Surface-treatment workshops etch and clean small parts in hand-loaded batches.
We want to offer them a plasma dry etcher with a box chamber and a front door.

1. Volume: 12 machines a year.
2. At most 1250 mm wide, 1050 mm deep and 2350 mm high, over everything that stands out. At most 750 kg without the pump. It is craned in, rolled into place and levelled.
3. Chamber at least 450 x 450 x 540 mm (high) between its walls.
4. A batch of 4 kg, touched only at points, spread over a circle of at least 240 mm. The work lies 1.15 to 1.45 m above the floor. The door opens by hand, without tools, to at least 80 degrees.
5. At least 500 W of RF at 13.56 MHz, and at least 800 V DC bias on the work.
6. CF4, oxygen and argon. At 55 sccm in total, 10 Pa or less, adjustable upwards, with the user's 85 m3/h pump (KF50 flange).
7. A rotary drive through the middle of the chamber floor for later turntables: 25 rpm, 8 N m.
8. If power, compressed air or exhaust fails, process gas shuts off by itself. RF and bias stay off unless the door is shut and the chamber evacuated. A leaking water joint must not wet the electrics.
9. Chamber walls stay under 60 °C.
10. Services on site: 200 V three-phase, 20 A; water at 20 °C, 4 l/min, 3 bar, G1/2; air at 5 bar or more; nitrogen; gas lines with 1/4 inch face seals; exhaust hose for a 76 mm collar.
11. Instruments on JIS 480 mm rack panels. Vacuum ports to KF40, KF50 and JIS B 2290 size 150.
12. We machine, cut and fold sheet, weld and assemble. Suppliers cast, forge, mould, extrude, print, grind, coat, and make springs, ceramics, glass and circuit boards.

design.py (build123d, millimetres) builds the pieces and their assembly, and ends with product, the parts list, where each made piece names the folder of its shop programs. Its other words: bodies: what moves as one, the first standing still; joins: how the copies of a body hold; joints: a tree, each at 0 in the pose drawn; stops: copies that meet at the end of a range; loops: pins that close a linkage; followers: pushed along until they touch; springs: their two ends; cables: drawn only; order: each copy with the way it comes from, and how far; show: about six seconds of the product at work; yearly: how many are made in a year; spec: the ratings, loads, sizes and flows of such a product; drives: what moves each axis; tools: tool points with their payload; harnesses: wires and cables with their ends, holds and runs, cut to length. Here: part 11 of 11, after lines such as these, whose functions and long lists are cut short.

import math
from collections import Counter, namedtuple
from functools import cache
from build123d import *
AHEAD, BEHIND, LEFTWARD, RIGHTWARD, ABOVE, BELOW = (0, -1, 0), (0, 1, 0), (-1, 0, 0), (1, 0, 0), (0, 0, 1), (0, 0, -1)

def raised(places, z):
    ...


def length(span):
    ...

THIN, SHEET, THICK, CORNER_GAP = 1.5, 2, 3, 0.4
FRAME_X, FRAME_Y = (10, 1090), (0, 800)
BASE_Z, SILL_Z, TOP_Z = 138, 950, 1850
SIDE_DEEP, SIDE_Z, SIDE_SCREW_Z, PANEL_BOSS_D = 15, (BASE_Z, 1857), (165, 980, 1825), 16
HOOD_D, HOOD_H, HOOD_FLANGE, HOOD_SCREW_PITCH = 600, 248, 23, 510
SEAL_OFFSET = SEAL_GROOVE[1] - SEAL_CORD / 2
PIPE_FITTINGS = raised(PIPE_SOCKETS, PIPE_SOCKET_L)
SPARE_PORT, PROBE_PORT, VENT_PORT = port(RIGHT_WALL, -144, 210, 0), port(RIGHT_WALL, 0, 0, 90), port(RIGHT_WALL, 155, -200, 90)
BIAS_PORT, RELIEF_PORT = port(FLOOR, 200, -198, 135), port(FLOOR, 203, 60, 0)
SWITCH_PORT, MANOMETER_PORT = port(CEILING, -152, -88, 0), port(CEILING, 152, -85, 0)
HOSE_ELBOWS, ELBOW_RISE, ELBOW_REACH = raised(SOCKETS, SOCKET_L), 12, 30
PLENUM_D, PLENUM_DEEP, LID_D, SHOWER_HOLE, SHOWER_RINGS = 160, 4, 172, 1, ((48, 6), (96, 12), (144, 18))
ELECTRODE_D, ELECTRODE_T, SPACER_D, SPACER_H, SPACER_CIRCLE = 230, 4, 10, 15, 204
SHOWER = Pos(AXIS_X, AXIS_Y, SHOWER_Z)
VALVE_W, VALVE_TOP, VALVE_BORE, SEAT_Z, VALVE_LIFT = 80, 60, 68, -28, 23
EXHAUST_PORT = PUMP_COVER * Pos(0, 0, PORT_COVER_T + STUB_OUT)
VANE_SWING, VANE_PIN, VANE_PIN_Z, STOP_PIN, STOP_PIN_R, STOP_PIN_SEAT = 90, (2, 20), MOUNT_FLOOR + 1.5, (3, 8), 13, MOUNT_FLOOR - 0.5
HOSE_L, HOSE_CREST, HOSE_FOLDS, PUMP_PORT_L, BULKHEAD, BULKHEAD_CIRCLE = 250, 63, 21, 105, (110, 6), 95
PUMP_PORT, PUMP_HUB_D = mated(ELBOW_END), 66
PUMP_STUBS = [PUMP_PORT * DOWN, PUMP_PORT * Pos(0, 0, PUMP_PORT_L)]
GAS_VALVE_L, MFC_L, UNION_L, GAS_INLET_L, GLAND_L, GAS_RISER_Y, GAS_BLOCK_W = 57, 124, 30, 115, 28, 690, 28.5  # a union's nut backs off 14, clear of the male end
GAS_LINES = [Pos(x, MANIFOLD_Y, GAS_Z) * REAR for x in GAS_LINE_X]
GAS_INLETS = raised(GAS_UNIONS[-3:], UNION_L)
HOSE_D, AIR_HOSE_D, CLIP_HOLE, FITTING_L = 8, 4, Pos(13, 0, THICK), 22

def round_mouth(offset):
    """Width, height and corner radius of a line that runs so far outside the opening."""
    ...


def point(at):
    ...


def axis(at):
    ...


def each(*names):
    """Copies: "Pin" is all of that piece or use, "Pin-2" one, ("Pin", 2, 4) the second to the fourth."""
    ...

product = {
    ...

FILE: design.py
    "spec": {
        "size": [length(FRAME_X) + 2 * SIDE_DEEP, None, TOP_Z + SHEET + HOOD_H],
        "grams": 680000,
        "volts": 200, "watts": 4700, "mbar": 0.005, "bake_c": 60, "range_c": [15, 150], "rpm": 30, "meets": ["CF4", "O2 plasma", "argon"],
        "vacuum": each("Chamber floor", "Chamber roof", "Left wall", "Right wall", "Rear wall", "Chamber flange", "Door", "Valve body", "Throttle body"),
        "wetted": each("Gas manifold", "Gas line", "Gas feedthrough", "Shower tube", "Showerhead", "Electrode", "Tray"),
        "flows": [
            {"of": "water", "bar": 3, "bore": 6, **{mouth: point(at * Pos(ELBOW_REACH - 2, 0, ELBOW_RISE)) for mouth, at in zip(("in", "out"), HOSE_ELBOWS)}},
            {"of": "gas", "bar": 1, "bore": 16, "in": point(EXHAUST_PORT), "out": point(PUMP_PORT * Pos(0, 0, PUMP_PORT_L - 5)),
             "open": {"main valve": VALVE_LIFT, "throttle": VANE_SWING}, "shut": {"main valve": 0}},
            {"of": "gas", "bar": 1, "bore": SHOWER_HOLE, "in": point(GAS_LINES[0] * Pos(0, 0, -5)), "out": point(SHOWER * Pos(0, 0, -SPACER_H / 2))},
            {"of": "water", "bar": 3, "bore": 6, **{mouth: point(at * Pos(0, 0, FITTING_L - 2)) for mouth, at in zip(("in", "out"), PIPE_FITTINGS)}},
        ],
        "loads": [
            {"on": "Door-1", "newtons": round(0.1013 * math.prod(round_mouth(SEAL_OFFSET)[:2])), "way": BEHIND},  # the atmosphere, inside the seal
            {"in": "Water jacket-1", "bar": 3}, {"joint": "spindle", "newton_metres": 10}, {"joint": "door", "newtons": 200},
        ],
        "mates": [
            ["KF50 stub-8", "KF50 flange", point(PUMP_STUBS[1]), BEHIND],
            ["KF50 stub-1", "KF50 flange", point(SPARE_PORT), axis(SPARE_PORT)],
            ["KF40 stub-5", "KF40 flange", point(RELIEF_PORT), axis(RELIEF_PORT)],
            ["KF40 stub-7", "KF40 flange", point(MANOMETER_PORT), axis(MANOMETER_PORT)],
            *([f"Gas inlet-{k}", "face seal 1/4 male", point(at), BEHIND] for k, at in enumerate(raised(GAS_INLETS, GAS_INLET_L), 1)),
        ],
    },
}
